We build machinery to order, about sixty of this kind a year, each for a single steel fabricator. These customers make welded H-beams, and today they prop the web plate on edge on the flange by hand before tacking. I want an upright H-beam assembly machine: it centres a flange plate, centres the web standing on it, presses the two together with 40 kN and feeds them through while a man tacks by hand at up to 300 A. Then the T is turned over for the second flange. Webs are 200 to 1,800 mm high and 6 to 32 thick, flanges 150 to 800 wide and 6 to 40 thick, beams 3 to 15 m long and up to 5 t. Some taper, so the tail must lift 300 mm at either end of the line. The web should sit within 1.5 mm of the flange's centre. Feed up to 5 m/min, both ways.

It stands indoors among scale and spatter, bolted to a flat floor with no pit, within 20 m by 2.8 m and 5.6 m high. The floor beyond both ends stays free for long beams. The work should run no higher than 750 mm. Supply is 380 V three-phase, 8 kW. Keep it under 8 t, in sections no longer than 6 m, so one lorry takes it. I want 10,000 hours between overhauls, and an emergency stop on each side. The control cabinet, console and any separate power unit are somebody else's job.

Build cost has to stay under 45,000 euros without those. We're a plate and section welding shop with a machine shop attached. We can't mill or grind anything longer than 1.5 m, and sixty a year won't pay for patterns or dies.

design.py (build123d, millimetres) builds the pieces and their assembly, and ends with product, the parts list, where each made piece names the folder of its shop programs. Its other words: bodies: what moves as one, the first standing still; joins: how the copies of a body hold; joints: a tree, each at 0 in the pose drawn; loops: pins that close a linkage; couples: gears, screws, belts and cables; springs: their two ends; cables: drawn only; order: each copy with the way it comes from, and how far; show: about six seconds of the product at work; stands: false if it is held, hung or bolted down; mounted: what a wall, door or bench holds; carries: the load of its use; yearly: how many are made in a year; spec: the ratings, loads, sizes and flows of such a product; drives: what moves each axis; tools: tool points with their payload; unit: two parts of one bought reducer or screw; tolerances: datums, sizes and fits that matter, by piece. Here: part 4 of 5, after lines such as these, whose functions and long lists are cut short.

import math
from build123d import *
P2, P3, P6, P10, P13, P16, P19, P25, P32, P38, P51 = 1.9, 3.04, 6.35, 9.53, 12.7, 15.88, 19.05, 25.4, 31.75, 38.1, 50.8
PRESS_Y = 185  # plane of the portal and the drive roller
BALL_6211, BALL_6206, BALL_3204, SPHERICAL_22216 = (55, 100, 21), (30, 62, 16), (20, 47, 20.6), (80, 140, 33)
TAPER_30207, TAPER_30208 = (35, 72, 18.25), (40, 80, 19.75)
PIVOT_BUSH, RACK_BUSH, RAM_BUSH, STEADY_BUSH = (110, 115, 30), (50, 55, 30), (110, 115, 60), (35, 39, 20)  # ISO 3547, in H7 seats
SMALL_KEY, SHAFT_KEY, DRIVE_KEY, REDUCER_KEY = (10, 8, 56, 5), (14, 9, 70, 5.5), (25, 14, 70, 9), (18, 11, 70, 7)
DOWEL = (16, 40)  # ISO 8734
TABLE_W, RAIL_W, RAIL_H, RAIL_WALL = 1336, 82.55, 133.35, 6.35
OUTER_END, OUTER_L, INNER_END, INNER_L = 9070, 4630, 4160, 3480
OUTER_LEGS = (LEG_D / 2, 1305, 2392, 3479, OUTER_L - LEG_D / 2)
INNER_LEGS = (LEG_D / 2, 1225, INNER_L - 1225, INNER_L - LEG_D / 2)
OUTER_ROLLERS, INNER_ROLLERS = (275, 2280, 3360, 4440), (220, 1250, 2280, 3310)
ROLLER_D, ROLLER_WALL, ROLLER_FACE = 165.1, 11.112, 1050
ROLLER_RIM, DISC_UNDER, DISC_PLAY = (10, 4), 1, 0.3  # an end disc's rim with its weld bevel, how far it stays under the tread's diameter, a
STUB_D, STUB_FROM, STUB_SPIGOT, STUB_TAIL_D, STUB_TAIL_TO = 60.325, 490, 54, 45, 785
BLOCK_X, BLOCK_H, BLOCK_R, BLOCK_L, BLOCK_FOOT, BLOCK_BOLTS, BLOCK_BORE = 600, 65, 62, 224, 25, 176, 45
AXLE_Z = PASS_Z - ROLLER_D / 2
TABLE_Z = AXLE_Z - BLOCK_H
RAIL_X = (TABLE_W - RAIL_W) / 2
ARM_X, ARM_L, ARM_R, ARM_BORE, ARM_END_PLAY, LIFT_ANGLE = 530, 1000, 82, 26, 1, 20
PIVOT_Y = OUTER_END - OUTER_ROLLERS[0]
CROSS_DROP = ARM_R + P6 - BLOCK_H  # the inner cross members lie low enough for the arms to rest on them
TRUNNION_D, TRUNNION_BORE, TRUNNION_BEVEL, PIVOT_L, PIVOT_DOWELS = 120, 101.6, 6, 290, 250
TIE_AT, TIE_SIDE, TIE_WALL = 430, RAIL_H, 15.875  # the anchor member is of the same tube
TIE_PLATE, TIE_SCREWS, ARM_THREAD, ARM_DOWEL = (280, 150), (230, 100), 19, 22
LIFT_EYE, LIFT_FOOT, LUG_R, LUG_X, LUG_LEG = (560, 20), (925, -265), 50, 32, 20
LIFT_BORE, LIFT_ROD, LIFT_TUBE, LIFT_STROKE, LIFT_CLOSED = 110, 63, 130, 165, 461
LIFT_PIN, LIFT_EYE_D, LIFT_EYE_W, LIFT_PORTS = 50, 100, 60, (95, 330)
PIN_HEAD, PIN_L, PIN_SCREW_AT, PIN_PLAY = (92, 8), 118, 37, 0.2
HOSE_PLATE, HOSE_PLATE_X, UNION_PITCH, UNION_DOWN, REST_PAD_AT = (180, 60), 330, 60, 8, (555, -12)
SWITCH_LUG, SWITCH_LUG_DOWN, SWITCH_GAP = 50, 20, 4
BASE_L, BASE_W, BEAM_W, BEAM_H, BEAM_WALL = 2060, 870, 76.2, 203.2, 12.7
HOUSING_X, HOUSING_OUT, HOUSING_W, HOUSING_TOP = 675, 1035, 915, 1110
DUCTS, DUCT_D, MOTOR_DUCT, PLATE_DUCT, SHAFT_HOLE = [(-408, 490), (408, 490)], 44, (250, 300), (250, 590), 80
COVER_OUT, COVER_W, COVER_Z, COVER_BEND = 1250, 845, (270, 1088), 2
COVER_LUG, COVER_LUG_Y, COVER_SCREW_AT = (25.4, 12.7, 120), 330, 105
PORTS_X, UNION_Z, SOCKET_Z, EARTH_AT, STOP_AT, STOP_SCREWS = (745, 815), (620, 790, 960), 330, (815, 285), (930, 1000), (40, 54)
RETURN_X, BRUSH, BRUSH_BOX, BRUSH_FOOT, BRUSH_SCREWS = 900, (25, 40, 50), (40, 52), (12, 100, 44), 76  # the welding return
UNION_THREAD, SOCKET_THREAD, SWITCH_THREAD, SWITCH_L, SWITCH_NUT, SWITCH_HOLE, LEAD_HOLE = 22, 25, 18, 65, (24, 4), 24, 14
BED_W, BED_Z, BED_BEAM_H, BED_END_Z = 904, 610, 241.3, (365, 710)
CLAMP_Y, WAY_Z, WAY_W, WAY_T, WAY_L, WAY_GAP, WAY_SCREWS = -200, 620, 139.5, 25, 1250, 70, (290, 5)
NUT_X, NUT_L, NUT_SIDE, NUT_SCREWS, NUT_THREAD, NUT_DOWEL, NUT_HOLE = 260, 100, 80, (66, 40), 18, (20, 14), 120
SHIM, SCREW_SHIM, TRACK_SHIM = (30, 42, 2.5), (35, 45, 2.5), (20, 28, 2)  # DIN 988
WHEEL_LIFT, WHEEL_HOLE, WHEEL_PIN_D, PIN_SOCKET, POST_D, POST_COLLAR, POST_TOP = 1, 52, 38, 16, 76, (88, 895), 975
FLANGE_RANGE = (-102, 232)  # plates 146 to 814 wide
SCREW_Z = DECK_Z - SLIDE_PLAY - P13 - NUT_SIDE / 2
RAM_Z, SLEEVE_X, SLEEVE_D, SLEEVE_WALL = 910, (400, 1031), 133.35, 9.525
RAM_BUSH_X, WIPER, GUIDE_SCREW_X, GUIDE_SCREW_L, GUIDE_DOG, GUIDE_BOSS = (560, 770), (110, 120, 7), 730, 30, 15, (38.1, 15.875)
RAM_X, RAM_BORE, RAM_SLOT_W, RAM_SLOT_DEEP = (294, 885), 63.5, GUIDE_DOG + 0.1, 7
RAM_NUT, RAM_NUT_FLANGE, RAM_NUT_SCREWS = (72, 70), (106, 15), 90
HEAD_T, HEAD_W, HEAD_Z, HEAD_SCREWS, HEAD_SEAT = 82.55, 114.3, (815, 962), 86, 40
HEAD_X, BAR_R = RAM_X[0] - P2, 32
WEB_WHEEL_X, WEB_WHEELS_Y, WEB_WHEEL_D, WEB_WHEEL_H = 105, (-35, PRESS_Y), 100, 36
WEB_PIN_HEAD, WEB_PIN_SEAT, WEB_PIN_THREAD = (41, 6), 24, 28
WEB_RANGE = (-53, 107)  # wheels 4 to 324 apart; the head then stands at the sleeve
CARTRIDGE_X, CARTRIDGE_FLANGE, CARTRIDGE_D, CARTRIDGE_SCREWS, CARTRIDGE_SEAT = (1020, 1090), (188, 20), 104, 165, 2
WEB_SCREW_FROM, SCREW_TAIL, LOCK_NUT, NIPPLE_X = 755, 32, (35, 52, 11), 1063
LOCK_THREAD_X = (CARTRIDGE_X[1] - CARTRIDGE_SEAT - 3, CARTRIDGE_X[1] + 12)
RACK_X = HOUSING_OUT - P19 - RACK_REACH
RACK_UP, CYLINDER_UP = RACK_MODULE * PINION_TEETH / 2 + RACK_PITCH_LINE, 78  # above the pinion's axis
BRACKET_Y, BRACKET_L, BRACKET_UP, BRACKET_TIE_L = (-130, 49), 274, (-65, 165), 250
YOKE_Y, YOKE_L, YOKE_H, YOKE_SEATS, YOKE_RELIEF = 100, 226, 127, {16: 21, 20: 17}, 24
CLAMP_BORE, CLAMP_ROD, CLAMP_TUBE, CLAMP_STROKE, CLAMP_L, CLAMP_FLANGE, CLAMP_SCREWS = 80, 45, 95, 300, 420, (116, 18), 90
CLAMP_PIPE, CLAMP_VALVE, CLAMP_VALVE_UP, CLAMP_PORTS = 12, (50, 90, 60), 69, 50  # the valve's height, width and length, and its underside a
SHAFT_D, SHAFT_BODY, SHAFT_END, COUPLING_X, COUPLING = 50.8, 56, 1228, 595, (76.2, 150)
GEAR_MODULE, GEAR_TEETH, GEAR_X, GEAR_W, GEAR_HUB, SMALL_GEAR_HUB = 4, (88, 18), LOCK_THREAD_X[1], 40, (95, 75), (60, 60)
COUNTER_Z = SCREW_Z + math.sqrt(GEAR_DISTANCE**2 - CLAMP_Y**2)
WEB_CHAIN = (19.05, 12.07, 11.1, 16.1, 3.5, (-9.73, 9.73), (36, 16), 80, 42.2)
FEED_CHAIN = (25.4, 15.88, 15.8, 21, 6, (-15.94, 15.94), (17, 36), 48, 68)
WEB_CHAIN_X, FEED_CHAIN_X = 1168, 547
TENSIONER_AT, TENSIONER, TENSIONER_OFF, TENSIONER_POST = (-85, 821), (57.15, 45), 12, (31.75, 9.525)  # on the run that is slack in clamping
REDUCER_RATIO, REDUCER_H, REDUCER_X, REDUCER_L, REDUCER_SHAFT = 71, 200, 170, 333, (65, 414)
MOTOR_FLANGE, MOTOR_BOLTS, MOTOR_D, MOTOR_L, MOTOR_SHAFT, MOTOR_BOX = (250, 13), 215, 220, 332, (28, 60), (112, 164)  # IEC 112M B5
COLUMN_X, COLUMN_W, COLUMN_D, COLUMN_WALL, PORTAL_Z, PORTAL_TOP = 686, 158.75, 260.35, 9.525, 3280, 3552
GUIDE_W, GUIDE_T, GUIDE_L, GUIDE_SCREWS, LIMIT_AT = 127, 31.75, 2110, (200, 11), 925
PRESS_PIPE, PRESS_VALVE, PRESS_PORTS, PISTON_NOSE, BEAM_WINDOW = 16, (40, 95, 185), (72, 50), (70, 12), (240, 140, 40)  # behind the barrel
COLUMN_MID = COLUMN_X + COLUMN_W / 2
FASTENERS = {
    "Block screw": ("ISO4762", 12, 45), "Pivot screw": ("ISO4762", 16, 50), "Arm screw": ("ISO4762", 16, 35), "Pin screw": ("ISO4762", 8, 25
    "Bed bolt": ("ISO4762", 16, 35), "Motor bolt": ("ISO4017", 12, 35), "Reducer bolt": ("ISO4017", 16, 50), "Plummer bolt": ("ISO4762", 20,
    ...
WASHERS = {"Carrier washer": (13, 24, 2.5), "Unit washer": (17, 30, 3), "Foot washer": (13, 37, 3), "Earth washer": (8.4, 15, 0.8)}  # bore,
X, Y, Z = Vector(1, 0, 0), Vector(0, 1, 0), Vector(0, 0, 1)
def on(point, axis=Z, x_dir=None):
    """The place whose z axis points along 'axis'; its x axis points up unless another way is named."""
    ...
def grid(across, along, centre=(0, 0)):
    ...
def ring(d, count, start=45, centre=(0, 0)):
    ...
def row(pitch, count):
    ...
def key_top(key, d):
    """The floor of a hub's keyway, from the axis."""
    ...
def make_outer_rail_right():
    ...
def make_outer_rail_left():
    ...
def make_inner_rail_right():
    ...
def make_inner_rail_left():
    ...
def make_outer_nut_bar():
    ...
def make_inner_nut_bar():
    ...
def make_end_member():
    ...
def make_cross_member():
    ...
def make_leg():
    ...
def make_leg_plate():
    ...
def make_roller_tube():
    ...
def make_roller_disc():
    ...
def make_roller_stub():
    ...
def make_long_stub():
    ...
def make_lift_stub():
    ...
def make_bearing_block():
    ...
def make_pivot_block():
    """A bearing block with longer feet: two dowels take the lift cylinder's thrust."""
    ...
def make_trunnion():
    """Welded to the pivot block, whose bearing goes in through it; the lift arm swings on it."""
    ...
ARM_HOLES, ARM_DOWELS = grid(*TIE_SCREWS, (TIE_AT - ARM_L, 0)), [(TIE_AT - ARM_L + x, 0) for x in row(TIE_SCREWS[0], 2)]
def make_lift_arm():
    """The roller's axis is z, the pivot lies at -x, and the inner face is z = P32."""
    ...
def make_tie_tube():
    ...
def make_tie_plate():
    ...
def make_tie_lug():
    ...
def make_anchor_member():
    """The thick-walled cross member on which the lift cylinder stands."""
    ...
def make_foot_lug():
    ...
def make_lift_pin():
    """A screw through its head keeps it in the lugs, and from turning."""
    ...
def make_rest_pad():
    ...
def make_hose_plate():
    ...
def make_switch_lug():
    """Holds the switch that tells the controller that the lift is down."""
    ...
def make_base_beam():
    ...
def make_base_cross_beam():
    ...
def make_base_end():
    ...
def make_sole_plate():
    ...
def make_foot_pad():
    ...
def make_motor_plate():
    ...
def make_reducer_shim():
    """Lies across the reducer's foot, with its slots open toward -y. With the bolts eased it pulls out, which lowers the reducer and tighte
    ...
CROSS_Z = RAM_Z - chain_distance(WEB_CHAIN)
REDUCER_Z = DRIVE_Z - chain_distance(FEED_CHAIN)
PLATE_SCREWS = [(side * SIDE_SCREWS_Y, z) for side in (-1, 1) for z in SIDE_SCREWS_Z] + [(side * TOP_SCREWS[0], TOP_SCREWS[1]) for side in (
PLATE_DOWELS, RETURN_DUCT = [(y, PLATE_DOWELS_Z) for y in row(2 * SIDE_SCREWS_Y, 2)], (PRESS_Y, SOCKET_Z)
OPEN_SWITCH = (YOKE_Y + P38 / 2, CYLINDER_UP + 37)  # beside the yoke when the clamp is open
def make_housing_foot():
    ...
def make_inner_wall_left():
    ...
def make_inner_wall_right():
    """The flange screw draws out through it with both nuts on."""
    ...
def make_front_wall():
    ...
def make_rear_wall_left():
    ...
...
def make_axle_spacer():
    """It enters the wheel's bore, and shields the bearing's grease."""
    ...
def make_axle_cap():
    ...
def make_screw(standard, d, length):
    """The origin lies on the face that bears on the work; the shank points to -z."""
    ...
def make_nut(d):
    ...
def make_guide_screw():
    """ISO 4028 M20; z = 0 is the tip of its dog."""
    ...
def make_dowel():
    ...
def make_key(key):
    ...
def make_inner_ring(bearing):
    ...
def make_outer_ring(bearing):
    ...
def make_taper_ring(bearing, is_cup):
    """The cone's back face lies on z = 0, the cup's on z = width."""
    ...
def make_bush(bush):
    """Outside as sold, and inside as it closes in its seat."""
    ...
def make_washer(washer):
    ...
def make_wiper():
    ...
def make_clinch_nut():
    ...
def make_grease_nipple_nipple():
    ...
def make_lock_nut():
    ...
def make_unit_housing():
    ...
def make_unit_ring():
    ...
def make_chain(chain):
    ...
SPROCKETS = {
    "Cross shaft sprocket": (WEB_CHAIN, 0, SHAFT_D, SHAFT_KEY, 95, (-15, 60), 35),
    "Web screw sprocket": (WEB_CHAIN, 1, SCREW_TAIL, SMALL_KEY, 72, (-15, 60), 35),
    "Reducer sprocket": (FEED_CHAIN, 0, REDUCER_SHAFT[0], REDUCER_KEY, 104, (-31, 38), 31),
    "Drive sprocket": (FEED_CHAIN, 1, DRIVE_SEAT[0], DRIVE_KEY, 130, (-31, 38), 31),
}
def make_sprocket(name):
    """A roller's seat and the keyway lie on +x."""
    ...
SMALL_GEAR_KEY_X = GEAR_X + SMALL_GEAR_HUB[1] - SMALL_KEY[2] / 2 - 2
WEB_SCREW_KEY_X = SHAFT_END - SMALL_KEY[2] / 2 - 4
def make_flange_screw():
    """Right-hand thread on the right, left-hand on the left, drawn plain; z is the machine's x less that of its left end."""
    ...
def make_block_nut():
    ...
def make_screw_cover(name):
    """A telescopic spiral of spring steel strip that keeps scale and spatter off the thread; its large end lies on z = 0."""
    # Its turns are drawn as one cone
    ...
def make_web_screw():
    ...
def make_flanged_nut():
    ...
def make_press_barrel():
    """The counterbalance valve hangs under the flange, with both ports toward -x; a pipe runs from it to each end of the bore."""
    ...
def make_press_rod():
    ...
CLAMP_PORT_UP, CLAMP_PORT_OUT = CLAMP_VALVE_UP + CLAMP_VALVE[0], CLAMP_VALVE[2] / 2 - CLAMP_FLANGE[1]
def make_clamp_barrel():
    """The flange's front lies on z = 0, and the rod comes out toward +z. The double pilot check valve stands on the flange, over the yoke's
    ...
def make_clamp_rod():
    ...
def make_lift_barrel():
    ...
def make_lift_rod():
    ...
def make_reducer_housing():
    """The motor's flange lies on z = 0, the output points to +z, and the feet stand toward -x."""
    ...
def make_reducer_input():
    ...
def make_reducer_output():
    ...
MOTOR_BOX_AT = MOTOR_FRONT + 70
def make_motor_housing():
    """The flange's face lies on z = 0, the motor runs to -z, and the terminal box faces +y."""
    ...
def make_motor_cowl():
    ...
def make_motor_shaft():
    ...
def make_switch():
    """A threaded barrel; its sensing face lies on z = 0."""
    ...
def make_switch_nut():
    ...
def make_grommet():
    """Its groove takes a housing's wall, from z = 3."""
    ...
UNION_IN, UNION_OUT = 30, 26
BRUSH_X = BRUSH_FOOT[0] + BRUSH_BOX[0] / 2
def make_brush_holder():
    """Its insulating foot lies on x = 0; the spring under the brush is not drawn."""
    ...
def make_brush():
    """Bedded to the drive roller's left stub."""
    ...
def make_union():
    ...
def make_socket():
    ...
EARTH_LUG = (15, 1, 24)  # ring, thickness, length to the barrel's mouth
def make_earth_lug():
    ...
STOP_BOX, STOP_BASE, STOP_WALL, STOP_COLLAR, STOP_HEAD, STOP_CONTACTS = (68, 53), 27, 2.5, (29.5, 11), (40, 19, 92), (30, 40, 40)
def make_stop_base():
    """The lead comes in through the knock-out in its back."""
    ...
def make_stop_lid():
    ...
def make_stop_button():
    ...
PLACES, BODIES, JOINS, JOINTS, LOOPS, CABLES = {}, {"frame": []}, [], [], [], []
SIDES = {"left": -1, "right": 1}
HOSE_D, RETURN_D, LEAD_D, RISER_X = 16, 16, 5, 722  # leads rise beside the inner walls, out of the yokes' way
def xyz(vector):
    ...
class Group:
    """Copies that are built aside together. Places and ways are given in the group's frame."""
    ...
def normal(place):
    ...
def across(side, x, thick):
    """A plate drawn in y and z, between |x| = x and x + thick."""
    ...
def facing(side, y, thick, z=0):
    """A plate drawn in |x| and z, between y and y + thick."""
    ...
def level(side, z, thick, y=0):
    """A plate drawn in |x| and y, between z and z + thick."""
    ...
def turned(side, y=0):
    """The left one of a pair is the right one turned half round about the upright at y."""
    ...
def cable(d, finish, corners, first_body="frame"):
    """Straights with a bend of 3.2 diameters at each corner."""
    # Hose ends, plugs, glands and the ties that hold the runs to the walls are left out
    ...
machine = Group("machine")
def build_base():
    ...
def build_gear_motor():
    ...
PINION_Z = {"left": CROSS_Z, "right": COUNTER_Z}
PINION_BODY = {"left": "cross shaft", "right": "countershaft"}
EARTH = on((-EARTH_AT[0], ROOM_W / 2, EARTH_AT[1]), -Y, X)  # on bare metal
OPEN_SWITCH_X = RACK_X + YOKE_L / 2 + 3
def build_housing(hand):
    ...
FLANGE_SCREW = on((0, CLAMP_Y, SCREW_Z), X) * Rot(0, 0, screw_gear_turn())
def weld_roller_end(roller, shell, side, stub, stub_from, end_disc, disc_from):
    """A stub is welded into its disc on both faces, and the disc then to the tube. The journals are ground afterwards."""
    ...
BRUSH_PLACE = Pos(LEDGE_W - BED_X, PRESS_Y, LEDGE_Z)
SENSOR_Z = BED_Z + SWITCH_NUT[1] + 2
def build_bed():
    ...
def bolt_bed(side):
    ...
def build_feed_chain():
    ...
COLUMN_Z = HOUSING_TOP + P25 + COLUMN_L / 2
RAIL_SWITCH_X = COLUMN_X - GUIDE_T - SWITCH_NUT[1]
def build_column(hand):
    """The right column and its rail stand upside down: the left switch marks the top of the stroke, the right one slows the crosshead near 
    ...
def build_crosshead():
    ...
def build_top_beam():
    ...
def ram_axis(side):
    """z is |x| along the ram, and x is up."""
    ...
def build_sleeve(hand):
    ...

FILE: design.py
def build_ram(hand):
    side, body = SIDES[hand], f"{hand} ram"
    ram = Group(body, ram_axis(side), body)
    ram.put("Ram", Pos(0, 0, RAM_X[0]))
    ram.unit([(f"Web screw {hand}", Pos(0, 0, WEB_SCREW_FROM), f"{hand} web screw"), (f"Web screw nut {hand}", Pos(0, 0, RAM_X[1] - RAM_NUT[1]), body)], Z, 200)
    ram.screws("Ram nut screw", [(*p, RAM_X[1] + RAM_NUT_FLANGE[1]) for p in ring(RAM_NUT_SCREWS, 4)], Z)
    machine.take(ram, X * side, 900)
    machine.put("Guide screw", ram.frame * on((0, RAM_BUSH[0] / 2 - RAM_SLOT_DEEP + 0.5, GUIDE_SCREW_X), Y), ram.way(Y), 40)
    head, block = Group(f"{hand} web head", body=body), on((side * HEAD_X, 0, RAM_Z), -X * side)
    bar_z = HEAD_Z[0] - P25
    machine.put("Head shim", block * Pos(0, 0, -P2), Z, 400, body)
    head.put("Wheel bar", level(side, bar_z, P25), -Z, weld=[head.put("Web head", block)])
    for k, y in enumerate(WEB_WHEELS_Y):
        name, foot = f"{hand} web wheel {k + 1}", Pos(side * WEB_WHEEL_X, y, bar_z - WEB_PIN_STACK)
        wheel = Group(name, foot, body)
        rim = wheel.put("Web wheel", Pos(0, 0, -WHEEL_LIFT), body=name)
        for n in (1, 0):
            wheel.bearing("6206", Pos(0, 0, n * BALL_6206[2]), body, name, -Z, 60, seat=rim)
        wheel.put("Web wheel pin", Pos(0, 0, -WEB_PIN_HEAD[1]), -Z, 120)
        for n in (0, 1):
            wheel.put("Shim ring", Pos(0, 0, 2 * BALL_6206[2] + n * SHIM[2]), Z, 80)
        head.take(wheel, -Z, 150)
        head.put("Web pin nut", foot * Pos(0, 0, WEB_PIN_STACK + P25), Z, 60)
        wheel.joint(name, "hinge", body, (0, 0, BALL_6206[2]), Z)
    machine.take(head, Z, 400)
    machine.screws("Head screw", [(block * Pos(*p, HEAD_SEAT)).position for p in ring(HEAD_SCREWS, 4)], -X * side, body, [-X * side * 130, Z * 300])


def build_cross_shaft():
    left, right, over_the_bed = on((0, 0, CROSS_Z), -X), on((0, 0, CROSS_Z), X), [Z * 350, Y * 700]
    machine.keys("Shaft key", SHAFT_KEY, SHAFT_D, left, END_KEYS_X[0], "cross shaft", [X * COUPLING[1], *over_the_bed])
    shaft, end = Group("cross shaft", body="cross shaft"), Group("end shaft", body="cross shaft")
    couplings = {side: right * Pos(0, 0, side * COUPLING_X - COUPLING[1] / 2) for side in SIDES.values()}
    shaft.put("Cross shaft", right * Pos(0, 0, CROSS_SHAFT_X[0]))
    for side, x in zip(SIDES.values(), CROSS_KEYS_X):
        shaft.keys("Shaft key", SHAFT_KEY, SHAFT_D, right, x, None)
        shaft.put("Shaft coupling", couplings[side], X * side, 100)
        shaft.set_screw("Set screw", SHAFT_KEY, SHAFT_D, couplings[side], COUPLING[1] / 2 - side * COUPLING_KEY, None)
    end.put("End shaft", right * Pos(0, 0, END_SHAFT_X[0]))
    end.keys("Shaft key", SHAFT_KEY, SHAFT_D, right, END_KEYS_X[0], None)
    shaft.take(end, X, 100)
    shaft.set_screw("Set screw", SHAFT_KEY, SHAFT_D, couplings[1], COUPLING[1] / 2 + COUPLING_KEY, None)
    machine.take(shaft, X, 1900)
    machine.set_screw("Set screw", SHAFT_KEY, SHAFT_D, couplings[-1], COUPLING[1] / 2 - COUPLING_KEY, "cross shaft", over_the_bed)


def build_rack_drive(hand):
    """The outer plate with its cylinder, racks and pinion shaft: it comes off as one. The left one drives the web clamp, the right one the flange clamp."""
    side, z = SIDES[hand], PINION_Z[hand]
    drive, body = Group(f"{hand} rack drive"), "web racks" if side < 0 else "flange racks"
    out, x, inside, flange_y = X * side, side * RACK_X, HOUSING_OUT - P19, BRACKET_Y[1] + P32 + CLAMP_FLANGE[1]
    plate = drive.put(f"Outer plate {hand}", across(side, inside, P19))
    brackets = [drive.put("Rack bracket", Pos(x, 0, 0) * facing(-side, y, P32, z), -out, weld=[plate]) for y in BRACKET_Y]
    for up, way in ((BRACKET_UP[0], -Z), (BRACKET_UP[1] - P13, Z)):
        drive.put("Bracket tie", Pos(side * (inside - BRACKET_TIE_L / 2), (sum(BRACKET_Y) + P32) / 2, z + up), way, weld=[plate, *brackets])
    for y in row(2 * COVER_LUG_Y, 2):
        for height in (COVER_Z[0] + P2 + COVER_LUG[1] / 2, COVER_Z[1] - P2 - COVER_LUG[1] / 2):
            drive.put("Cover lug", on((side * HOUSING_OUT, y, height), Z, out), out, weld=[plate])
    for dx, up in RACK_SPOTS:
        for y, bracket, way in zip(BRACKET_Y, brackets, (-Y, Y)):
            drive.put("Rack bush", on((x + dx, y + (P32 - RACK_BUSH[2]) / 2, z + up), Y), way, 60, press=[bracket])
        drive.put("Rack", on((x + dx, RACK_MESH, z + up), -Z, -Y), Y, 700, body)
    shaft, start = ("Web pinion shaft", END_SHAFT_X[0]) if side < 0 else ("Flange pinion shaft", COUNTER_X[0])
    drive.put(shaft, on((side * start, 0, z), out), -out, 600, PINION_BODY[hand])
    drive.bearing_unit(on((side * HOUSING_OUT, 0, z), out), PINION_BODY[hand], out)
    drive.unit([("Clamp cylinder barrel", on((x, flange_y, z + CYLINDER_UP), Y), "frame"), ("Clamp cylinder rod", on((x, RACK_MESH, z + CYLINDER_UP), -Y), body)], Y, 800)
    drive.screws("Cylinder screw", [(x + dx, flange_y, z + up) for dx, up in CYLINDER_HOLES], Y)
    drive.put("Yoke", on((x, RACK_MESH, z), Y, -X), Y, body=body)
    drive.screws("Rack screw", [(x + dx, RACK_MESH + YOKE_SEATS[16], z + up) for dx, up in RACK_SPOTS], Y, body)
    drive.screws("Yoke screw", [(x, RACK_MESH + YOKE_SEATS[20], z + CYLINDER_UP)], Y, body)
    drive.put("Proximity switch", on((side * OPEN_SWITCH_X, OPEN_SWITCH[0], z + OPEN_SWITCH[1]), out), out, 100)
    drive.put("Switch nut", on((side * HOUSING_OUT, OPEN_SWITCH[0], z + OPEN_SWITCH[1]), out), out, 60)
    drive.put("Grommet", on((side * (inside - 3), *PLATE_DUCT), out), out, 60)
    machine.take(drive, out, 500)
    machine.screws("Plate screw", [(side * HOUSING_OUT, *p) for p in PLATE_SCREWS], out)
    for k, spot in enumerate(PLATE_DOWELS):
        machine.put("Dowel", on((side * HOUSING_OUT, *spot), -out), out, 60, press=[plate, f"Side strip-{side + k + 2}"])
    machine.joint(body, "slide", "frame", (x, 0, z + RACK_UP), Y)


def build_cartridge(axis, body):
    """The fixed end of a lead screw; z is |x| along its axis, and x is up."""
    cartridge, out = Group(f"{body} cartridge", axis), normal(axis)
    seat = cartridge.put("Screw cartridge", Pos(0, 0, CARTRIDGE_X[0]))
    cartridge.bearing("30207", Pos(0, 0, CARTRIDGE_X[0] + CARTRIDGE_SEAT), body, "frame", -Z, 50, seat=seat)
    cartridge.bearing("30207", on((0, 0, CARTRIDGE_X[1] - CARTRIDGE_SEAT), -Z), body, "frame", Z, 50, seat=seat)
    cartridge.put("Grease nipple", on((CARTRIDGE_D / 2, 0, NIPPLE_X), X), X, 30)
    machine.take(cartridge, out, 250)
    machine.screws("Cartridge screw", [cartridge.point((*p, HOUSING_OUT + CARTRIDGE_FLANGE[1])) for p in ring(CARTRIDGE_SCREWS, 4)], out)
    machine.put("Lock nut", axis * Pos(0, 0, CARTRIDGE_X[1] - CARTRIDGE_SEAT), out, 150, body)


def build_web_chain(hand):
    side, body = SIDES[hand], f"{hand} web screw"
    out, axis, shaft = X * side, ram_axis(side), on((0, 0, CROSS_Z), X * side)
    build_cartridge(axis, body)
    machine.keys("Small key", SMALL_KEY, SCREW_TAIL, axis, WEB_SCREW_KEY_X, body)
    machine.sprocket("Web screw sprocket", axis * Pos(0, 0, WEB_CHAIN_X), out, body)
    machine.keys("Shaft key", SHAFT_KEY, SHAFT_D, shaft, SHAFT_KEY_X, "cross shaft")
    machine.sprocket("Cross shaft sprocket", shaft * Pos(0, 0, WEB_CHAIN_X), out, "cross shaft")
    machine.chain("Web chain", shaft * Pos(0, 0, WEB_CHAIN_X))
    (y, z), (near, far) = TENSIONER_AT, (side * (WEB_CHAIN_X + dx) for dx in row(TENSIONER[1], 2))
    machine.put("Tensioner post", on((side * HOUSING_OUT, y, z), out), -Y, 150)
    machine.put("Chain tensioner", on((near, y - TENSIONER_OFF, z), out, Y), -Y, 150)
    machine.screws("Tensioner screw", [(far, y, z)], out)
    machine.joint(body, "hinge", "frame", (side * sum(CARTRIDGE_X) / 2, 0, RAM_Z), X)


def build_clamp_gearing():
    machine.bearing_unit(on((HOUSING_OUT, 0, CROSS_Z), X), "cross shaft", X)
    build_cartridge(on((0, CLAMP_Y, SCREW_Z), X), "flange screw")
    counter = on((0, 0, COUNTER_Z), X)
    machine.keys("Shaft key", SHAFT_KEY, SHAFT_D, counter, GEAR_KEY_X, "countershaft")
    machine.put("Gear wheel", counter * Pos(0, 0, GEAR_X), X, 200, "countershaft")
    machine.set_screw("Long set screw", SHAFT_KEY, SHAFT_D, counter, GEAR_X + GEAR_W + 10, "countershaft")
    machine.keys("Small key", SMALL_KEY, SCREW_TAIL, FLANGE_SCREW, SMALL_GEAR_KEY_X, "flange screw")
    machine.put("Screw gear", FLANGE_SCREW * Pos(0, 0, GEAR_X), X, 200, "flange screw")
    machine.set_screw("Set screw", SMALL_KEY, SCREW_TAIL, FLANGE_SCREW, GEAR_X + GEAR_W + 10, "flange screw")
    machine.joint("cross shaft", "hinge", "frame", (0, 0, CROSS_Z), X)
    machine.joint("countershaft", "hinge", "frame", (RACK_X, 0, COUNTER_Z), X)
    machine.joint("flange screw", "hinge", "frame", (0, CLAMP_Y, SCREW_Z), X)
    machine.joint("flange clamp", "slide", "frame", (NUT_X, CLAMP_Y, WAY_Z), X, "right flange slide", range=list(FLANGE_RANGE))
    machine.joint("left flange slide", "slide", "frame", (-NUT_X, CLAMP_Y, WAY_Z), -X)
    machine.joint("web clamp", "slide", "frame", (HOUSING_X, 0, RAM_Z), X, "right ram", range=list(WEB_RANGE))
    machine.joint("left ram", "slide", "frame", (-HOUSING_X, 0, RAM_Z), -X)


def build_cover(side):
    machine.put("Cover", on((side * COVER_OUT, 0, sum(COVER_Z) / 2), -X * side, -Y * side), X * side)
    for z, way in zip(COVER_Z, (-Z, Z)):
        machine.screws("Cover screw", [(side * (HOUSING_OUT + COVER_SCREW_AT), y, z) for y in row(2 * COVER_LUG_Y, 2)], way)


def table_frame(name, turn, size, end, length, legs):
    """One welded section, on the near side of the portal; 'turn' takes it to the far side."""
    frame, z, middle, sides = Group(name, turn), TABLE_Z - RAIL_H / 2, length / 2 - end, {}
    for hand, side in SIDES.items():
        group = Group(f"{name} {hand} side", turn)
        rail = group.put(f"{size} rail {hand}", on((side * RAIL_X, middle, z), Z, Y * side))
        bar = group.put(f"{size} nut bar", on((side * (BLOCK_X + P51 / 2), middle, TABLE_Z - RAIL_WALL), Z, Y), Y, length, weld=[rail])
        sides[side] = group, rail, bar
    frame.take(sides[1][0])
    members = [frame.put("End member", turned(way, middle) * Pos(0, (RAIL_W - length) / 2, z), -X) for way in (1, -1)]
    members += [frame.put("Anchor member" if at - end == ANCHOR_MEMBER_Y else "Cross member", Pos(0, at - end, z - CROSS_DROP), -X) for at in legs[1:-1]]
    frame.take(sides[-1][0], -X, 300)
    for side, (_, rail, _) in sides.items():
        JOINS.extend([member, rail, "weld"] for member in members)
        for at in legs:
            leg = frame.put("Leg", turned(side, at - end) * Pos(RAIL_X, 0, P10), -Z, 500, weld=[rail])
            frame.put("Leg plate", Pos(side * RAIL_X, at - end, 0), -Z, weld=[leg])
    return frame, members[2], {side: copies[1:] for side, copies in sides.items()}


def welded_roller(name, turn, y, stubs):
    roller = Group(name, turn * Pos(0, y, AXLE_Z), name)
    shell = roller.put("Roller tube", on((ROLLER_RIM[0] - ROLLER_FACE / 2, 0, 0), X))
    return roller, {side: weld_roller_end(roller, shell, side, stub, STUB_FROM, "Roller disc", ROLLER_FACE / 2 - P25) for side, stub in zip((-1, 1), stubs)}


def block_place(side):
    return on((side * (BLOCK_X + P51), 0, 0), -X * side, -Y * side)


def block_bearing_place(side):
    return on((side * (BLOCK_X + BLOCK_BORE - BALL_6211[2]), 0, 0), X * side)


def screw_down(roller, screw="Block screw"):
    machine.screws(screw, [roller.point((side * (BLOCK_X + P51 / 2), y, BLOCK_FOOT - BLOCK_H)) for side in (-1, 1) for y in row(BLOCK_BOLTS, 2)], Z)
    machine.joint(roller.name, "hinge", "frame", roller.point((0, 0, 0)), X)


def build_table_roller(name, turn, y, stubs):
    roller, shafts = welded_roller(name, turn, y, stubs)
    for side in SIDES.values():
        roller.bearing("6211", block_bearing_place(side), None, "frame", X * side, 200, shaft=shafts[side])
        roller.put("Bearing block", block_place(side), X * side, 220, "frame")
    machine.take(roller, Z, 300)
    screw_down(roller)


def build_lift(line, turn, rails):
    arm, barrel, rod, blocks = f"{line} arm", f"{line} lift barrel", f"{line} lift rod", {}
    lift = Group(f"{line} lift", turn * Pos(0, -PIVOT_Y, AXLE_Z), arm)
    tie = lift.put("Tie tube", Pos(0, TIE_AT, 0))
    for side in SIDES.values():
        lift.put("Tie plate", Pos(0, TIE_AT, 0) * across(side, ARM_X - P19, P19), X * side, weld=[tie])
        lift.put("Tie lug", Pos(0, *LIFT_EYE) * across(side, LUG_X, P25), Y, weld=[tie])
    pivot_roller, pivot_shafts = welded_roller(f"{line} roller 1", turn, -PIVOT_Y, ("Roller stub",) * 2)
    lift_roller, lift_shafts = welded_roller(f"{line} roller 2", turn, ARM_L - PIVOT_Y, ("Lift stub",) * 2)
    for side in SIDES.values():
        lift_roller.bearing("6211", on((side * (ARM_X + ARM_BORE - BALL_6211[2]), 0, 0), X * side), None, arm, X * side, 80, shaft=lift_shafts[side])
        pivot_roller.bearing("6211", block_bearing_place(side), None, "frame", X * side, 150, shaft=pivot_shafts[side])
    for hand, side in SIDES.items():
        out = X * side
        if side > 0:
            lift.take(pivot_roller, X, 1300)
            lift.take(lift_roller, X, 1300)
        bar = Group(f"{line} {hand} arm", lift.frame * on((side * (ARM_X + P32), ARM_L, 0), -out, Y), arm)
        plate = bar.put("Lift arm", Location())
        for spot in ARM_DOWELS:
            bar.put("Dowel", Pos(*spot, P32 - ARM_DOWEL), Z, 60, press=[plate])
        lift.take(bar, out, 200)
        lift.screws("Arm screw", [(side * (ARM_X - P19), *p) for p in grid(*TIE_SCREWS, (TIE_AT, 0))], -out)
        lift.put("Pivot bush", on((side * (ARM_X + 1), 0, 0), out), out, 200, press=[plate])
        pivot = Group(f"{line} {hand} pivot block", lift.frame)
        blocks[side] = pivot.put("Pivot block", block_place(side))
        pivot.put("Trunnion", on((side * ARM_X, 0, 0), out), -out, 60, weld=[blocks[side]])
        lift.take(pivot, out, 200)
    foot, eye = Vector(0, *LIFT_FOOT), Vector(0, *LIFT_EYE)
    along = (eye - foot).normalized()
    tube_place = lift.frame * on(foot, along, X.cross(along))
    machine.unit([("Lift cylinder barrel", tube_place, barrel), ("Lift cylinder rod", lift.frame * on(eye, -along, along.cross(X)), rod)], lift.way(along), 400)
    for at, body in ((foot, "frame"), (eye, arm)):
        if body == arm:
            machine.take(lift, Z, 300)
            screw_down(pivot_roller, "Pivot screw")
            for side in SIDES.values():
                for y in row(PIVOT_DOWELS, 2):
                    machine.put("Dowel", lift.frame * Pos(side * (BLOCK_X + P51 / 2), y, -BLOCK_H - DOWEL[1] / 2), Z, 60, press=[blocks[side], *rails[side]])
        pin = lift.frame * on(at - X * (LUG_X + P25 + PIN_HEAD[1]), X, -Y)
        path = [lift.way(-X * 150), lift.way(Y * (20 if body == arm else -20)), Z * 500]
        machine.put("Lift pin", pin, path, body=body)
        machine.screws("Pin screw", [(pin * Pos(PIN_SCREW_AT, 0, 0)).position], lift.way(-X), body, path)
    lift.joint(f"{line} lift", "hinge", "frame", (0, 0, 0), X, arm, range=[0, LIFT_ANGLE])
    machine.joint(lift_roller.name, "hinge", arm, lift.point((0, ARM_L, 0)), X)
    lift.joint(barrel, "hinge", "frame", foot, X)
    lift.joint(rod, "slide", barrel, eye, along)
    LOOPS.append({"between": [rod, arm], "at": xyz(lift.point(eye)), "axis": [1, 0, 0]})
    for z, union in zip(LIFT_PORTS, LIFT_UNIONS[::-1]):
        port, end = (tube_place * Pos(0, -LIFT_TUBE / 2 - 12, z)).position, (turn * Pos(union)).position
        bend = Vector(end.X, port.Y - lift.way(Y).Y * 40, port.Z)
        cable(HOSE_D, "black rubber", [port, port + lift.way(-X) * 60, bend, end + lift.way(-Y) * 50, end], barrel)


ANCHOR_MEMBER_Y, MEMBER_TOP = OUTER_LEGS[1] - OUTER_END, TABLE_Z - CROSS_DROP
HOSE_PLATE_Z = MEMBER_TOP - RAIL_H - HOSE_PLATE[1] / 2
LIFT_SOCKET, *LIFT_UNIONS = [Vector(x - HOSE_PLATE_X, ANCHOR_MEMBER_Y + P16 / 2 - UNION_IN, HOSE_PLATE_Z - UNION_DOWN) for x in row(UNION_PITCH, 3)]
LIFT_SWITCH = Vector(-ARM_X - P32 / 2, ANCHOR_MEMBER_Y - (TIE_SIDE + SWITCH_LUG) / 2, AXLE_Z - ARM_R - SWITCH_GAP)


def build_table(line, way):
    turn = turned(way)
    outer, anchor, rails = table_frame(f"{line} outer frame", turn, "Outer", OUTER_END, OUTER_L, OUTER_LEGS)
    for side in SIDES.values():
        outer.put("Foot lug", Pos(0, LIFT_FOOT[0] - PIVOT_Y, AXLE_Z + LIFT_FOOT[1]) * across(side, LUG_X, P25), -Y, weld=[anchor])
        outer.put("Rest pad", Pos(side * REST_PAD_AT[0], ANCHOR_MEMBER_Y + REST_PAD_AT[1], MEMBER_TOP), weld=[anchor])
    outer.put("Hose plate", Pos(-HOSE_PLATE_X, 0, 0) * facing(1, ANCHOR_MEMBER_Y - P16 / 2, P16, HOSE_PLATE_Z), -Z, weld=[anchor])
    for union in LIFT_UNIONS:
        outer.put("Hose union", on(union, Y), Y, 50)
    lug, tail = Vector(LIFT_SWITCH.X, LIFT_SWITCH.Y, MEMBER_TOP - SWITCH_LUG_DOWN), LIFT_SWITCH - Z * SWITCH_L
    outer.put("Switch lug", Pos(lug - Z * P10), -Y, weld=[anchor])
    outer.put("Proximity switch", on(LIFT_SWITCH, -Z), Z, 100)
    outer.put("Switch nut", Pos(lug), Z, 50)
    outer.put("Switch socket", on(LIFT_SOCKET, Y), Y, 50)
    cable(LEAD_D, "grey rubber", [outer.point(p) for p in (tail, (tail.X, tail.Y, LIFT_SOCKET.Z), (LIFT_SOCKET.X, tail.Y, LIFT_SOCKET.Z), LIFT_SOCKET)])
    machine.take(outer)
    machine.take(table_frame(f"{line} inner frame", turn, "Inner", INNER_END, INNER_L, INNER_LEGS)[0])
    build_lift(line, turn, rails)
    stations = [(at - OUTER_END, ("Roller stub",) * 2) for at in OUTER_ROLLERS[1:]] + [(at - INNER_END, ("Long stub", "Roller stub")[::way]) for at in INNER_ROLLERS]
    for k, (y, stubs) in enumerate(stations):
        build_table_roller(f"{line} roller {k + 3}", turn, y, stubs)


def lay_hoses():
    """From the unions on the left housing's rear wall to the valves of the portal's three cylinders."""
    (near, far), (flange_z, web_z, press_z), wall = [-x for x in PORTS_X], UNION_Z, HOUSING_W / 2 - UNION_IN
    (duct_y, duct_z), port_y, riser = DUCTS[0], BRACKET_Y[1] + P32 + CLAMP_FLANGE[1] + CLAMP_PORT_OUT, 13 - COLUMN_MID
    web_top, flange_top, inner, outer, over = CROSS_Z + CYLINDER_UP + CLAMP_PORT_UP, COUNTER_Z + CYLINDER_UP + CLAMP_PORT_UP, duct_y + 10, duct_y - 10, 1020

    def hose(*corners):
        cable(HOSE_D, "black rubber", corners)

    for x, end in ((near, 1), (far, -1)):
        y, port, z = PRESS_Y + 13 * end, PRESS_Y + PRESS_PORTS[0], HOSE_Z - end * PRESS_PORTS[1] / 2
        hose((x, wall, press_z), (x, y + 110, press_z), (riser, y, press_z), (riser, y, PORTAL_Z + 80), (-600, y, PORTAL_Z + 80), (-350, port, z), (-PRESS_VALVE[0] / 2, port, z))
        port_x = end * CLAMP_PORTS / 2 - RACK_X
        hose((x, wall, web_z), (x, 370, web_z), (port_x, 230, web_z), (port_x, port_y, web_z), (port_x, port_y, web_top))
    for start, y, end in (([(near, wall, flange_z), (near, inner, flange_z)], inner, -1), ([(far, wall, flange_z), (far, outer, flange_z)], outer, 1)):
        port_x, z = RACK_X + end * CLAMP_PORTS / 2, over + end * 12
        hose(*start, (near, y, duct_z), (-near, y, duct_z), (-near, y, z), (port_x, -250, z), (port_x, port_y, z), (port_x, port_y, flange_top))


def lay_cables():
    """From the three sockets on the left housing's rear wall; what crosses the machine runs inside the bed's beams."""
    (power, control), ((front_y, duct_z), (rear_y, _)) = [Vector(-x, HOUSING_W / 2 - UNION_IN, SOCKET_Z) for x in PORTS_X], DUCTS
    (motor_y, motor_z), (plate_y, plate_z), (stop_x, stop_z) = MOTOR_DUCT, PLATE_DUCT, STOP_AT
    box_x, box_y = REDUCER_X - MOTOR_BOX_AT - MOTOR_BOX[0] / 2, PRESS_Y - MOTOR_BOX[1] + 30
    rail_x, tail_x, turn_x, stop_y, top = RAIL_SWITCH_X + SWITCH_L, OPEN_SWITCH_X + SWITCH_L, 1078, HOUSING_W / 2 + STOP_BOX[1] - STOP_CONTACTS[2], 1030

    def to_motor(dz, box_dz):
        return [(-560, motor_y, motor_z + dz), (-250, box_y, REDUCER_Z + box_dz), (box_x, box_y, REDUCER_Z + box_dz)]

    def lead(k, *corners):
        start = control + Vector(5, 0, 0).rotate(Axis.Y, 45 * k)
        cable(LEAD_D, "grey rubber", [start, start - Y * (35 + 6 * k), *corners])

    def to_open_switch(side, y, z):
        return [(side * RISER_X, y, plate_z), (side * 800, plate_y, plate_z), (side * turn_x, plate_y, plate_z), (side * turn_x, OPEN_SWITCH[0], z + OPEN_SWITCH[1]), (side * tail_x, OPEN_SWITCH[0], z + OPEN_SWITCH[1])]

    def to_rail_switch(side, y):
        x, z = side * (COLUMN_MID + 18), COLUMN_Z - side * LIMIT_AT
        return [(side * RISER_X, y, top), (x, PRESS_Y, top), (x, PRESS_Y, z), (side * rail_x, PRESS_Y, z)]

    def to_stop(side, y):
        return [(side * RISER_X, y, stop_z), (side * stop_x, y, stop_z), (side * stop_x, stop_y, stop_z)]

    cable(14, "orange rubber", [power, (power.X, 370, SOCKET_Z), (power.X - 5, motor_y, motor_z + 8), *to_motor(8, 25)])
    brush = (BRUSH_PLACE * Pos(BRUSH_X, 0, -BRUSH_FOOT[2] / 2)).position
    cable(RETURN_D, "black rubber", [brush, (brush.X, *RETURN_DUCT), (-RETURN_X, *RETURN_DUCT), (-RETURN_X, power.Y, SOCKET_Z)])
    lug = (EARTH * Pos(EARTH_LUG[2], 0, 3.3)).position
    cable(4, "green rubber", [power - Z * 9, power - Z * 9 - Y * 25, (power.X, 402, lug.Z), (power.X - 15, lug.Y, lug.Z), lug])
    lead(0, (-790, motor_y, motor_z - 10), *to_motor(-10, -25))
    lead(1, (-RISER_X, 380, 370), *to_rail_switch(-1, 380))
    lead(2, (-RISER_X, 370, 370), *to_stop(-1, 370))
    lead(3, (-RISER_X, 300, 370), *to_open_switch(-1, 300, CROSS_Z))
    low, under, beam_y, tail_z = 290, duct_z - 14, (BEAM_W - BED_W) / 2, SENSOR_Z - SWITCH_L
    lead(4, (-835, 300, low), (-835, -300, low), (-RISER_X, front_y, low), (-RISER_X, front_y, under), (-200, front_y, under), (-100, beam_y - 22, under), (0, beam_y - 22, under),
         (0, beam_y - 22, tail_z - 45), (0, beam_y, tail_z - 20), (0, beam_y, tail_z))
    tails = (to_rail_switch(1, rear_y - 8), to_stop(1, rear_y), to_open_switch(1, rear_y + 8, COUNTER_Z))
    for k, tail in enumerate(tails):
        y = tail[0][1]
        lead(5 + k, (-790, 345 - 8 * k, 400 - 12 * k), (-RISER_X, y, 400 - 12 * k), (-RISER_X, y, duct_z), (RISER_X, y, duct_z), *tail)


def build_machine():
    build_base()
    build_gear_motor()
    build_housing("left")
    build_bed()
    bolt_bed(-1)
    build_feed_chain()
    build_housing("right")
    bolt_bed(1)
    for stage in (build_column, build_sleeve, build_ram):
        for hand in SIDES:
            stage(hand)
    build_rack_drive("left")
    build_cross_shaft()
    build_rack_drive("right")
    build_clamp_gearing()
    for hand, side in SIDES.items():
        build_web_chain(hand)
        build_cover(side)
    build_crosshead()
    build_top_beam()
    build_table("infeed", 1)
    build_table("outfeed", -1)
    lay_hoses()
    lay_cables()


build_machine()


def copies(piece, part):
    return [place * part for place in PLACES[piece]]


def fasteners(piece):
    return copies(piece, make_screw(*FASTENERS[piece]))


def every(piece):
    return [f"{piece}-{k + 1}" for k in range(len(PLACES[piece]))]


if __name__ == "__main__":
    assembly = Compound(children=[
        *copies("Base beam", make_base_beam()),  # Base beam
        *copies("Base cross beam", make_base_cross_beam()),  # Base cross beam
        *copies("Motor plate", make_motor_plate()),  # Motor plate
        *copies("Base end", make_base_end()),  # Base end
        *copies("Sole plate", make_sole_plate()),  # Sole plate
        *copies("Foot pad", make_foot_pad()),  # Foot pad
        *copies("Reducer housing", make_reducer_housing()),  # Reducer housing
        *copies("Reducer input", make_reducer_input()),  # Reducer input

        *copies("Reducer output", make_reducer_output()),  # Reducer output
        *copies("Motor housing", make_motor_housing()),  # Motor housing
        *copies("Motor cowl", make_motor_cowl()),  # Motor cowl
        *copies("Motor shaft", make_motor_shaft()),  # Motor shaft
        *fasteners("Motor bolt"),  # Motor bolt
        *copies("Chain case", make_chain_case()),  # Chain case
        *copies("Clinch nut", make_clinch_nut()),  # Clinch nut
        *fasteners("Guard screw"),  # Guard screw
        *copies("Reducer sprocket", make_sprocket("Reducer sprocket")),  # Reducer sprocket
        *fasteners("Long set screw"),  # Long set screw
        *copies("Case lid", make_case_lid()),  # Case lid
        *fasteners("Lid screw"),  # Lid screw
        *copies("Reducer shim", make_reducer_shim()),  # Reducer shim
        *fasteners("Reducer bolt"),  # Reducer bolt
        *copies("Housing foot", make_housing_foot()),  # Housing foot
        *copies("Inner wall left", make_inner_wall_left()),  # Inner wall left
        *copies("Front wall", make_front_wall()),  # Front wall
        *copies("Rear wall left", make_rear_wall_left()),  # Rear wall left
        *copies("Housing top", make_housing_top()),  # Housing top
        *copies("Side strip", make_side_strip()),  # Side strip
        *copies("Top strip", make_top_strip()),  # Top strip
        *copies("Bearing unit housing", make_unit_housing()),  # Bearing unit housing
        *copies("Bearing unit ring", make_unit_ring()),  # Bearing unit ring
        *fasteners("Large set screw"),  # Large set screw
        *copies("Unit washer", make_washer(WASHERS["Unit washer"])),  # Unit washer
        *fasteners("Large unit screw"),  # Large unit screw
        *copies("Emergency stop base", make_stop_base()),  # Emergency stop base
        *fasteners("Stop box screw"),  # Stop box screw
        *copies("Emergency stop lid", make_stop_lid()),  # Emergency stop lid
        *copies("Emergency stop button", make_stop_button()),  # Emergency stop button
        *copies("Grommet", make_grommet()),  # Grommet
        *copies("Earth lug", make_earth_lug()),  # Earth lug
        *copies("Earth washer", make_washer(WASHERS["Earth washer"])),  # Earth washer
        *fasteners("Earth screw"),  # Earth screw
        *copies("Power socket", make_socket()),  # Power socket
        *copies("Hose union", make_union()),  # Hose union
        *copies("Control socket", make_socket()),  # Control socket
        *copies("Welding socket", make_socket()),  # Welding socket
        *copies("Foot washer", make_washer(WASHERS["Foot washer"])),  # Foot washer
        *fasteners("Foot bolt"),  # Foot bolt
        *copies("Bed end left", make_bed_end_left()),  # Bed end left
        *copies("Bed front beam", make_bed_front_beam()),  # Bed front beam
        *copies("Bed rear beam", make_bed_rear_beam()),  # Bed rear beam
        *copies("Bed end right", make_bed_end_right()),  # Bed end right
        *copies("Deck strip", make_deck_strip()),  # Deck strip
        *copies("Way pad", make_way_pad()),  # Way pad
        *copies("Deck bridge", make_deck_bridge()),  # Deck bridge
        *copies("Deck rib", make_deck_rib()),  # Deck rib
        *copies("Ledge", make_ledge()),  # Ledge
        *copies("Screw steady", make_screw_steady()),  # Screw steady
        *copies("Steady bush", make_bush(STEADY_BUSH)),  # Steady bush
        *fasteners("Set screw"),  # Set screw
        *fasteners("Steady screw"),  # Steady screw
        *copies("Flange screw", make_flange_screw()),  # Flange screw
        *copies("Flange screw nut left", make_block_nut()),  # Flange screw nut left
        *copies("Flange screw nut right", make_block_nut()),  # Flange screw nut right
        *copies("Screw cover left", make_screw_cover("Screw cover left")),  # Screw cover left
        *copies("Screw cover middle", make_screw_cover("Screw cover middle")),  # Screw cover middle
        *copies("Screw cover right", make_screw_cover("Screw cover right")),  # Screw cover right
        *copies("Support ring", make_washer(SCREW_SHIM)),  # Support ring
        *copies("Keeper", make_keeper()),  # Keeper
        *copies("Way", make_way()),  # Way
        *fasteners("Way screw"),  # Way screw
        *copies("Saddle", make_saddle()),  # Saddle
        *fasteners("Saddle screw"),  # Saddle screw
        *copies("Dowel", make_dowel()),  # Dowel
        *copies("Jaw block", make_jaw_block()),  # Jaw block
        *copies("Shim ring", make_washer(SHIM)),  # Shim ring
        *copies("Flange wheel", make_flange_wheel()),  # Flange wheel
        *copies("Bearing 6206 inner ring", make_inner_ring(BALL_6206)),  # Bearing 6206 inner ring
        *copies("Bearing 6206 outer ring", make_outer_ring(BALL_6206)),  # Bearing 6206 outer ring
        *copies("Jaw plate", make_jaw_plate()),  # Jaw plate
        *fasteners("Jaw screw"),  # Jaw screw
        *copies("Guide post", make_guide_post()),  # Guide post
        *copies("Wheel pin", make_wheel_pin()),  # Wheel pin
        *copies("Drive roller tube", make_drive_roller_tube()),  # Drive roller tube
        *copies("Drive stub", make_drive_stub()),  # Drive stub
        *copies("Drive roller disc", make_drive_roller_disc()),  # Drive roller disc
        *copies("Keyed drive stub", make_keyed_drive_stub()),  # Keyed drive stub
        *copies("Drive key", make_key(DRIVE_KEY)),  # Drive key
        *copies("Drive sprocket", make_sprocket("Drive sprocket")),  # Drive sprocket
        *copies("Bearing 22216 inner ring", make_inner_ring(SPHERICAL_22216)),  # Bearing 22216 inner ring
        *copies("Bearing 22216 outer ring", make_outer_ring(SPHERICAL_22216)),  # Bearing 22216 outer ring
        *copies("Plummer block", make_plummer_block()),  # Plummer block
        *copies("Plummer shim", make_plummer_shim()),  # Plummer shim
        *copies("Earth brush holder", make_brush_holder()),  # Earth brush holder
        *copies("Earth brush", make_brush()),  # Earth brush
        *fasteners("Brush screw"),  # Brush screw
        *fasteners("Plummer bolt"),  # Plummer bolt
        *copies("Plate sensor", make_switch()),  # Plate sensor
        *copies("Switch nut", make_switch_nut()),  # Switch nut
        *fasteners("Bed bolt"),  # Bed bolt
        *copies("Feed chain", make_chain(FEED_CHAIN)),  # Feed chain
        *copies("Hood band", make_hood_band()),  # Hood band
        *copies("Hood cheek", make_hood_cheek()),  # Hood cheek
        *copies("Inner wall right", make_inner_wall_right()),  # Inner wall right
        *copies("Rear wall right", make_rear_wall_right()),  # Rear wall right
        *copies("Column", make_column()),  # Column
        *copies("Column foot", make_column_foot()),  # Column foot
        *copies("Column cap", make_column_cap()),  # Column cap
        *copies("Guide rail", make_guide_rail()),  # Guide rail
        *fasteners("Guide rail screw"),  # Guide rail screw
        *copies("Proximity switch", make_switch()),  # Proximity switch
        *fasteners("Column bolt"),  # Column bolt
        *copies("Sleeve", make_sleeve()),  # Sleeve
        *copies("Sleeve flange", make_sleeve_flange()),  # Sleeve flange
        *copies("Sleeve rib", make_sleeve_rib()),  # Sleeve rib
        *copies("Guide boss", make_guide_boss()),  # Guide boss
        *copies("Ram bush", make_bush(RAM_BUSH)),  # Ram bush
        *copies("Ram wiper", make_wiper()),  # Ram wiper
        *fasteners("Sleeve screw"),  # Sleeve screw
        *copies("Ram", make_ram()),  # Ram
        *copies("Web screw left", make_web_screw()),  # Web screw left
        *copies("Web screw nut left", make_flanged_nut()),  # Web screw nut left
        *fasteners("Ram nut screw"),  # Ram nut screw
        *copies("Guide screw", make_guide_screw()),  # Guide screw
        *copies("Head shim", make_head_shim()),  # Head shim
        *copies("Web head", make_web_head()),  # Web head
        *copies("Wheel bar", make_wheel_bar()),  # Wheel bar
        *copies("Web wheel", make_web_wheel()),  # Web wheel
        *copies("Web wheel pin", make_web_wheel_pin()),  # Web wheel pin
        *copies("Web pin nut", make_nut(20)),  # Web pin nut
        *fasteners("Head screw"),  # Head screw
        *copies("Web screw right", make_web_screw()),  # Web screw right
        *copies("Web screw nut right", make_flanged_nut()),  # Web screw nut right
        *copies("Outer plate left", make_outer_plate_left()),  # Outer plate left
        *copies("Rack bracket", make_rack_bracket()),  # Rack bracket
        *copies("Bracket tie", make_bracket_tie()),  # Bracket tie
        *copies("Cover lug", make_cover_lug()),  # Cover lug
        *copies("Rack bush", make_bush(RACK_BUSH)),  # Rack bush
        *copies("Rack", make_rack()),  # Rack
        *copies("Web pinion shaft", make_web_pinion_shaft()),  # Web pinion shaft
        *copies("Clamp cylinder barrel", make_clamp_barrel()),  # Clamp cylinder barrel
        *copies("Clamp cylinder rod", make_clamp_rod()),  # Clamp cylinder rod
        *fasteners("Cylinder screw"),  # Cylinder screw
        *copies("Yoke", make_yoke()),  # Yoke
        *fasteners("Rack screw"),  # Rack screw
        *fasteners("Yoke screw"),  # Yoke screw
        *fasteners("Plate screw"),  # Plate screw
        *copies("Shaft key", make_key(SHAFT_KEY)),  # Shaft key
        *copies("Cross shaft", make_cross_shaft()),  # Cross shaft
        *copies("Shaft coupling", make_shaft_coupling()),  # Shaft coupling
        *copies("End shaft", make_end_shaft()),  # End shaft
        *copies("Outer plate right", make_outer_plate_right()),  # Outer plate right
        *copies("Flange pinion shaft", make_flange_pinion_shaft()),  # Flange pinion shaft
        *copies("Gear wheel", make_gear_wheel()),  # Gear wheel
        *copies("Small key", make_key(SMALL_KEY)),  # Small key
        *copies("Screw gear", make_screw_gear()),  # Screw gear
        *copies("Screw cartridge", make_screw_cartridge()),  # Screw cartridge
        *copies("Bearing 30207 inner ring", make_taper_ring(TAPER_30207, False)),  # Bearing 30207 inner ring
        *copies("Bearing 30207 outer ring", make_taper_ring(TAPER_30207, True)),  # Bearing 30207 outer ring
        *copies("Grease nipple", make_grease_nipple_nipple()),  # Grease nipple
        *fasteners("Cartridge screw"),  # Cartridge screw
        *copies("Lock nut", make_lock_nut()),  # Lock nut
        *copies("Web screw sprocket", make_sprocket("Web screw sprocket")),  # Web screw sprocket
        *copies("Cross shaft sprocket", make_sprocket("Cross shaft sprocket")),  # Cross shaft sprocket
        *copies("Web chain", make_chain(WEB_CHAIN)),  # Web chain
        *copies("Tensioner post", make_tensioner_post()),  # Tensioner post
        *copies("Chain tensioner", make_chain_tensioner()),  # Chain tensioner
        *fasteners("Tensioner screw"),  # Tensioner screw
        *copies("Cover", make_cover()),  # Cover
        *fasteners("Cover screw"),  # Cover screw
        *copies("Crosshead web", make_crosshead_web()),  # Crosshead web
        *copies("Crosshead top", make_crosshead_top()),  # Crosshead top
        *copies("Crosshead foot", make_crosshead_foot()),  # Crosshead foot
        *copies("Crosshead rib", make_crosshead_rib()),  # Crosshead rib
        *copies("Adjuster lug", make_adjuster_lug()),  # Adjuster lug
        *copies("Roller carrier", make_roller_carrier()),  # Roller carrier
        *copies("Carrier washer", make_washer(WASHERS["Carrier washer"])),  # Carrier washer
        *fasteners("Carrier bolt"),  # Carrier bolt
        *copies("Carrier nut", make_nut(12)),  # Carrier nut
        *copies("Adjuster nut", make_nut(12)),  # Adjuster nut
        *fasteners("Adjusting screw"),  # Adjusting screw
        *copies("Track shim", make_washer(TRACK_SHIM)),  # Track shim
        *copies("Track wheel", make_track_wheel()),  # Track wheel
        *copies("Bearing 3204 inner ring", make_inner_ring(BALL_3204)),  # Bearing 3204 inner ring
        *copies("Bearing 3204 outer ring", make_outer_ring(BALL_3204)),  # Bearing 3204 outer ring
        *fasteners("Track screw"),  # Track screw
        *copies("Rod coupling", make_rod_coupling()),  # Rod coupling
        *fasteners("Coupling screw"),  # Coupling screw
        *copies("Press wheel", make_press_wheel()),  # Press wheel
        *copies("Bearing 30208 inner ring", make_taper_ring(TAPER_30208, False)),  # Bearing 30208 inner ring
        *copies("Bearing 30208 outer ring", make_taper_ring(TAPER_30208, True)),  # Bearing 30208 outer ring
        *copies("Press axle", make_press_axle()),  # Press axle
        *copies("Cone sleeve", make_cone_sleeve()),  # Cone sleeve
        *copies("Axle spacer", make_axle_spacer()),  # Axle spacer
        *copies("Hanger flange", make_hanger_flange()),  # Hanger flange
        *copies("Hanger cheek", make_hanger_cheek()),  # Hanger cheek
        *copies("Hanger rib", make_hanger_rib()),  # Hanger rib
        *copies("Axle cap", make_axle_cap()),  # Axle cap
        *fasteners("Axle screw"),  # Axle screw
        *fasteners("Hanger screw"),  # Hanger screw
        *copies("Beam side", make_beam_side()),  # Beam side
        *copies("Rear beam side", make_rear_beam_side()),  # Rear beam side
        *copies("Beam bottom", make_beam_bottom()),  # Beam bottom
        *copies("Beam top", make_beam_top()),  # Beam top
        *copies("Diaphragm", make_diaphragm()),  # Diaphragm
        *copies("Barrel collar", make_barrel_collar()),  # Barrel collar
        *fasteners("Collar screw"),  # Collar screw
        *fasteners("Beam bolt"),  # Beam bolt
        *copies("Press cylinder barrel", make_press_barrel()),  # Press cylinder barrel
        *copies("Press cylinder rod", make_press_rod()),  # Press cylinder rod
        *fasteners("Barrel bolt"),  # Barrel bolt
        *copies("Outer rail left", make_outer_rail_left()),  # Outer rail left
        *copies("Outer nut bar", make_outer_nut_bar()),  # Outer nut bar
        *copies("Outer rail right", make_outer_rail_right()),  # Outer rail right
        *copies("End member", make_end_member()),  # End member
        *copies("Anchor member", make_anchor_member()),  # Anchor member
        *copies("Cross member", make_cross_member()),  # Cross member
        *copies("Leg", make_leg()),  # Leg
        *copies("Leg plate", make_leg_plate()),  # Leg plate
        *copies("Foot lug", make_foot_lug()),  # Foot lug
        *copies("Rest pad", make_rest_pad()),  # Rest pad
        *copies("Hose plate", make_hose_plate()),  # Hose plate
        *copies("Switch lug", make_switch_lug()),  # Switch lug
        *copies("Switch socket", make_socket()),  # Switch socket
        *copies("Inner rail left", make_inner_rail_left()),  # Inner rail left
        *copies("Inner nut bar", make_inner_nut_bar()),  # Inner nut bar
        *copies("Inner rail right", make_inner_rail_right()),  # Inner rail right
        *copies("Tie tube", make_tie_tube()),  # Tie tube
        *copies("Tie plate", make_tie_plate()),  # Tie plate
        *copies("Tie lug", make_tie_lug()),  # Tie lug
        *copies("Roller tube", make_roller_tube()),  # Roller tube
        *copies("Roller stub", make_roller_stub()),  # Roller stub
        *copies("Roller disc", make_roller_disc()),  # Roller disc
        *copies("Lift stub", make_lift_stub()),  # Lift stub
        *copies("Bearing 6211 inner ring", make_inner_ring(BALL_6211)),  # Bearing 6211 inner ring
        *copies("Bearing 6211 outer ring", make_outer_ring(BALL_6211)),  # Bearing 6211 outer ring
        *copies("Lift arm", make_lift_arm()),  # Lift arm
        *fasteners("Arm screw"),  # Arm screw
        *copies("Pivot bush", make_bush(PIVOT_BUSH)),  # Pivot bush
        *copies("Pivot block", make_pivot_block()),  # Pivot block
        *copies("Trunnion", make_trunnion()),  # Trunnion
        *copies("Lift cylinder barrel", make_lift_barrel()),  # Lift cylinder barrel
        *copies("Lift cylinder rod", make_lift_rod()),  # Lift cylinder rod
        *copies("Lift pin", make_lift_pin()),  # Lift pin
        *fasteners("Pin screw"),  # Pin screw
        *fasteners("Block screw"),  # Block screw
        *fasteners("Pivot screw"),  # Pivot screw
        *copies("Bearing block", make_bearing_block()),  # Bearing block
        *copies("Long stub", make_long_stub()),  # Long stub
    ])

# ================================================================ the product

S235, S355, C45, CRMO, IRON, BRONZE = "mild steel S235", "structural steel S355", "steel C45", "alloy steel 42CrMo4", "cast iron", "phosphor bronze"
RED, BLACK, BRIGHT, BLUED = "#d0102a paint", "#232325 paint", "bright steel", "blackened steel"
MADE = {
    (S235, BLACK): ["Outer rail right", "Outer rail left", "Inner rail right", "Inner rail left", "Outer nut bar", "Inner nut bar", "End member", "Cross member", "Leg", "Leg plate",
                    "Bearing block", "Rest pad", "Hose plate", "Switch lug", "Base beam", "Base cross beam", "Base end", "Sole plate", "Foot pad", "Motor plate"],
    (S355, BLACK): ["Pivot block", "Trunnion", "Lift arm", "Tie tube", "Tie plate", "Tie lug", "Anchor member", "Foot lug", "Web head", "Wheel bar", "Column", "Column cap",
                    "Hanger cheek", "Hanger flange", "Hanger rib"],
    (S235, RED): ["Housing foot", "Inner wall left", "Inner wall right", "Front wall", "Rear wall left", "Rear wall right", "Housing top", "Side strip", "Top strip", "Bracket tie",
                  "Cover lug", "Cover", "Bed end left", "Bed end right", "Bed front beam", "Bed rear beam", "Deck strip", "Way pad", "Deck bridge", "Deck rib", "Ledge", "Plummer block",
                  "Chain case", "Case lid", "Hood band", "Hood cheek", "Beam side", "Rear beam side", "Beam bottom", "Beam top", "Diaphragm"],
    (S355, RED): ["Outer plate left", "Outer plate right", "Sleeve", "Sleeve flange", "Sleeve rib", "Guide boss", "Ram", "Rack bracket", "Column foot", "Crosshead web", "Crosshead top",
                  "Crosshead foot", "Crosshead rib", "Adjuster lug", "Roller carrier"],
    (S235, BRIGHT): ["Roller tube", "Roller disc", "Reducer shim", "Plummer shim"],
    (S235, BLUED): ["Head shim", "Tensioner post", "Screw steady"],
    (S355, BRIGHT): ["Roller stub", "Long stub", "Lift stub", "Drive roller tube", "Drive roller disc", "Drive stub", "Keyed drive stub"],
    (C45, BLACK): ["Guide rail"],
    (C45, BRIGHT): ["Way", "Cross shaft", "End shaft", "Lift pin", "Cone sleeve"],
    (IRON, BLUED): ["Saddle"],
    (C45, BLUED): ["Jaw block", "Jaw plate", "Wheel pin", "Guide post", "Web wheel pin", "Screw cartridge", "Yoke", "Shaft coupling",
                   "Barrel collar", "Rod coupling", "Press axle", "Axle spacer", "Axle cap"],
    (CRMO, BLUED): ["Flange wheel", "Web wheel", "Press wheel", "Track wheel"],
    (CRMO, "steel"): ["Rack", "Web pinion shaft", "Flange pinion shaft", "Gear wheel", "Screw gear"],
    (BRONZE, "bronze"): ["Keeper", "Chain tensioner"],
}


def thread(male, d, pitch, start, end):
    return {"male": male, "d": d, "pitch": pitch, "from": xyz(start), "to": xyz(end)}


def bought(name, grams, finish="steel", material="steel", threads=()):
    return {"bought": name, "material": material, "finish": finish, "grams": grams, **({"threads": list(threads)} if threads else {})}


def bought_bearing(size, name, grams, inner=0.4):
    return {f"Bearing {size} {part} ring": bought(name, round(grams * share), BRIGHT, "bearing steel 100Cr6") for part, share in (("inner", inner), ("outer", 1 - inner))}


def lock_thread(start):
    """For the lock nut, on a lead screw whose other end lies at x = start, with x counted toward the nut's side."""
    return thread(True, LOCK_NUT[0], 1.5, *[(0, 0, x - start) for x in LOCK_THREAD_X[::-1]])


def bought_sprocket(piece, name, grams):
    _, _, bore, key, hub_d, _, at = SPROCKETS[piece]
    return {piece: bought(name, grams, material=C45, threads=[thread(False, 8, 1.25, (hub_d / 2, 0, at), (key_top(key, bore), 0, at))])}


PRESS_CYLINDER = "hydraulic cylinder 90/50 x 1705, mid flange, piped to both ends from a counterbalance valve, 160 bar"
CLAMP_CYLINDER = "hydraulic cylinder 80/45 x 300, front flange, with double pilot check valve, 160 bar"
LIFT_CYLINDER = "hydraulic cylinder 110/63 x 165, eye ends with self-lubricating bushes for 50 mm pins, with pilot check valve, 200 bar"
MOTOR = "IEC induction motor 112M B5, 4 kW, 1440 rpm, 380 V, with incremental encoder"
REDUCER = "cycloidal reducer, size 6, 71:1, foot mounted, 2000 N m"
FLANGE_LEAD_SCREW = "twin lead screw Tr50x60 P10, right and left hand, with machined ends, two bronze block nuts and three spiral spring covers"
WEB_LEAD_SCREWS = {"left": "lead screw Tr50x60 P10, right hand, with machined end and bronze flange nut", "right": "lead screw Tr50x60 P10, left hand, with machined end and bronze flange nut"}
STOP_STATION = "emergency stop station with rear knock-out, 68 mm box, twist release, 2 NC"
